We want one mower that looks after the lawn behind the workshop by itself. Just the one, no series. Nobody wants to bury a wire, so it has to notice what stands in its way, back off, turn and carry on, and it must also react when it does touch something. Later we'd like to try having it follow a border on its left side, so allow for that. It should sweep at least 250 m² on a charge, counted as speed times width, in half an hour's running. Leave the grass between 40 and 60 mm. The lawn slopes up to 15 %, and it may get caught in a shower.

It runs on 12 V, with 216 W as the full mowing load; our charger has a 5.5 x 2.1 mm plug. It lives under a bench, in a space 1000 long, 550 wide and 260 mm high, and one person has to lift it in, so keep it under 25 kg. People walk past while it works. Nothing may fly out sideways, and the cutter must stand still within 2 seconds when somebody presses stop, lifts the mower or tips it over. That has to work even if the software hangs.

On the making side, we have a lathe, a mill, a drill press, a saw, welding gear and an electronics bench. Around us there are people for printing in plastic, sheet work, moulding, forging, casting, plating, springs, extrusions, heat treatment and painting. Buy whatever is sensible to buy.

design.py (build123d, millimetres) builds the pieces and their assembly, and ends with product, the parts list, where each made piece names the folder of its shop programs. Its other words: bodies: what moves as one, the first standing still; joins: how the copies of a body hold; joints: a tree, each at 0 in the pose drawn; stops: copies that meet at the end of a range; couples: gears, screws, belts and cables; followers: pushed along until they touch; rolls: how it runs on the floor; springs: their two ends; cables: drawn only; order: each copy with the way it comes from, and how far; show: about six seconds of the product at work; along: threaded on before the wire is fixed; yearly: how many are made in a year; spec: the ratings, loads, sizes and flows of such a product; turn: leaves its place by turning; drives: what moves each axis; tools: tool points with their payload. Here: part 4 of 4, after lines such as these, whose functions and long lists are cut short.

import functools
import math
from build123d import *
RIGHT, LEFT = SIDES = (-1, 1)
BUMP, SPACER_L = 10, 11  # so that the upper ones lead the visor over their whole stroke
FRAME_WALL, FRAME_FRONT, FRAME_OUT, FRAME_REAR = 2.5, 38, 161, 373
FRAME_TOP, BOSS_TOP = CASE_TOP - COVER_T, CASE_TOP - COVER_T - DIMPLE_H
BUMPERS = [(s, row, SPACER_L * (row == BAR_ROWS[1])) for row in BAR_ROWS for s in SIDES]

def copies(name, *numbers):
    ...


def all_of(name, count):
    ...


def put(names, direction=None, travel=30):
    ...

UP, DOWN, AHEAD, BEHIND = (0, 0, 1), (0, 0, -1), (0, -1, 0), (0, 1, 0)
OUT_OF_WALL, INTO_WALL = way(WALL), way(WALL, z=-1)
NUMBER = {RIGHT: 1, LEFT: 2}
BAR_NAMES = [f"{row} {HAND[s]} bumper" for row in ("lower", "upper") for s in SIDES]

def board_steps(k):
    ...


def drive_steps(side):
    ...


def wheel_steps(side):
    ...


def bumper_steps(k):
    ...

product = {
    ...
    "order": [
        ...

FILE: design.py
        {"group": "tray", "steps": [put("Battery tray-1"), put(all_of("Tie rod", 2), DOWN, 200), put(copies("Tie nut", 1, 2), DOWN), put(copies("Tie nut", 3, 4), UP, 190)]},
        put("@tray", AHEAD, 150), put(all_of("Tray screw", 2), DOWN),
        put("Cheek right-1", AHEAD, 100), put("Cheek left-1", AHEAD, 100), put(all_of("Post screw", 2), AHEAD), put("Blanking plate-1", (-1, 0, 0)),
        *(step for s, n in NUMBER.items() for step in (put(f"Ear screw-{n}", (s, 0, 0)), put(f"Ear nut-{n}", (-s, 0, 0)))),
        {"group": "front wall", "steps": [put("Front wall-1"), put(["Corner angle right-1", "Corner angle left-1"], INTO_WALL), put(all_of("Wall screw", 4), OUT_OF_WALL),
                                          *(step for k in range(len(BUMPERS)) for step in bumper_steps(k))]},
        put("@front wall", AHEAD, 80), put(copies("Cheek screw", 1, 2, 3), (-1, 0, 0)), put(copies("Cheek screw", 4, 5, 6), (1, 0, 0)),
        {"group": "side board", "steps": [*board_steps(5), put(all_of("Light tube", 2), (1, 0, 0))]},
        {"group": "green box", "steps": [put("Green box-1"), put(all_of("Green box pad", 2), (-1, 0, 0))]},
        {"group": "case", "steps": [
            put("Case frame-1"), put("Foam bed-1", DOWN), put(["Stop button-1", "Start button-1", *all_of("Chassis screw", 2)], (-1, 0, 0)), put(copies("Panel nut", 1, 2), (1, 0, 0)),
            put(["Main switch-1", "Charging socket-1"], (1, 0, 0)), put(["Panel nut-3", "Socket nut-1"], (-1, 0, 0)), put("Tilt switch-1", UP, 100), put(all_of("Tilt switch screw", 2), UP),
            put("@green box", (1, 0, 0)), put(all_of("Green box screw", 2), (-1, 0, 0)), put("@side board", (1, 0, 0), 50), put(copies("Board screw", 17, 18), (1, 0, 0)), put("Window-1", (1, 0, 0))]},
        put("@case", UP, 110), put(all_of("Foot screw", 4), UP),
        {"group": "cutter switch", "steps": [put(["Heat sink-1", *all_of("Sink pin", 2)]), put("Cutter MOSFET-1", AHEAD), put("Sink screw-1", AHEAD), put("Sink nut-1", BEHIND)]},
        {"group": "power board", "steps": [*board_steps(0), put("@cutter switch", UP)]},
        *({"group": name, "steps": board_steps(k)} for k, name in ((1, "right bridge"), (2, "left bridge"), (3, "processor board"))),
        {"put": ["@right bridge"], "path": [[0, 0, 5], [20, 0, 0], [0, 0, 100]]}, *(put(name, UP, 100) for name in ("@left bridge", "@processor board", "@power board")),
        put(all_of("Board screw", 16), UP),
        {"group": "infrared board", "steps": board_steps(4)},
        {"group": "front detector", "steps": [put("Sensor rail-1"), {"put": ["@infrared board"], "path": [[0, 24, 0], [0, 0, -40]]}, put(copies("Board screw", 19, 20, 21, 22), BEHIND),
                                              *(put(name, AHEAD) for name in ("Receiver hood-1", *all_of("LED hood", 4), "Front foam-1", "Red filter-1"))]},
        put("@front detector", UP, 40), put(copies("Rail screw", 1, 2), (-1, 0, 0)), put(copies("Rail screw", 3, 4), (1, 0, 0)),
        *(put(name, (-1, 0, 0)) for name in ("Long filler-1", "Short filler-1", "Corner foam-1")), *(put(name, (1, 0, 0)) for name in ("Corner foam-2", "Left foam-1")),
        *drive_steps(RIGHT), *drive_steps(LEFT), *wheel_steps(RIGHT), *wheel_steps(LEFT),
        {"group": "blades", "steps": [put("Blade carrier-1"), *(put(all_of(name, 2), DOWN) for name in ("Pivot bush", "Blade", "Pivot washer", "Pivot screw")), put(all_of("Pivot nut", 2), UP)]},
        put("Slinger-1", DOWN, 50), put("Cutter hub-1", DOWN, 50), {"put": ["Set screw-1"], "path": [[30, 0, 0], [0, 0, -50]]}, put("@blades", DOWN), put(all_of("Blade bolt", 2), DOWN),
        put("Blade washer-1", DOWN), put("Blade nut-1", DOWN),
        *({"put": [f"Battery shoe-{n}"], "path": [[0, 0, 2], [-s * 35, 0, 0], [0, 0, 200]]} for s, n in NUMBER.items()), put(all_of("Shoe screw", 4), DOWN),
        put("Battery-1", UP, 190), put("Battery clamp-1", UP), put(all_of("Clamp nut", 2), UP), put(all_of("Ring terminal", 2), UP), put(all_of("Terminal screw", 2), UP),
        {"group": "cover", "steps": [put("Cover-1"), put("Cover extension-1", DOWN), put(all_of("Tray tape", 4), DOWN), put("Drip tray-1", DOWN)]},
        put("@cover") | {"turn": {"at": [-FRAME_OUT, 0, FRAME_TOP], "axis": list(AHEAD), "angle": 2.5}, "path": [[-5, 0, 0], [0, 0, 100]]},  # hooked in on the right, then laid down
        put(all_of("Cover screw", 3), UP),
    ],
    "show": [
        {"move": {"roll": -200, "cutter": 1440}, "seconds": 1, "steady": True},
        {"move": {"roll": -100, "caster swivel": 180, "cutter": 2880}, "seconds": 0.8, "steady": True},
        {"move": {"roll": 500, "cutter": 6480}, "seconds": 2, "steady": True},
        {"move": {**dict.fromkeys(BAR_NAMES, BUMP), "cutter": 7020}, "seconds": 0.3, "steady": True},
        {"move": {**dict.fromkeys(BAR_NAMES, 0), "roll": 400, "caster swivel": 360, "cutter": 8460}, "seconds": 0.8, "steady": True},
        {"move": {"roll": 0, "cutter": 10800}, "seconds": 1.3, "steady": True},
    ],
    "spec": {"grams": 18500, "volts": 12, "watts": 216, "run_hours": 0.5},
}
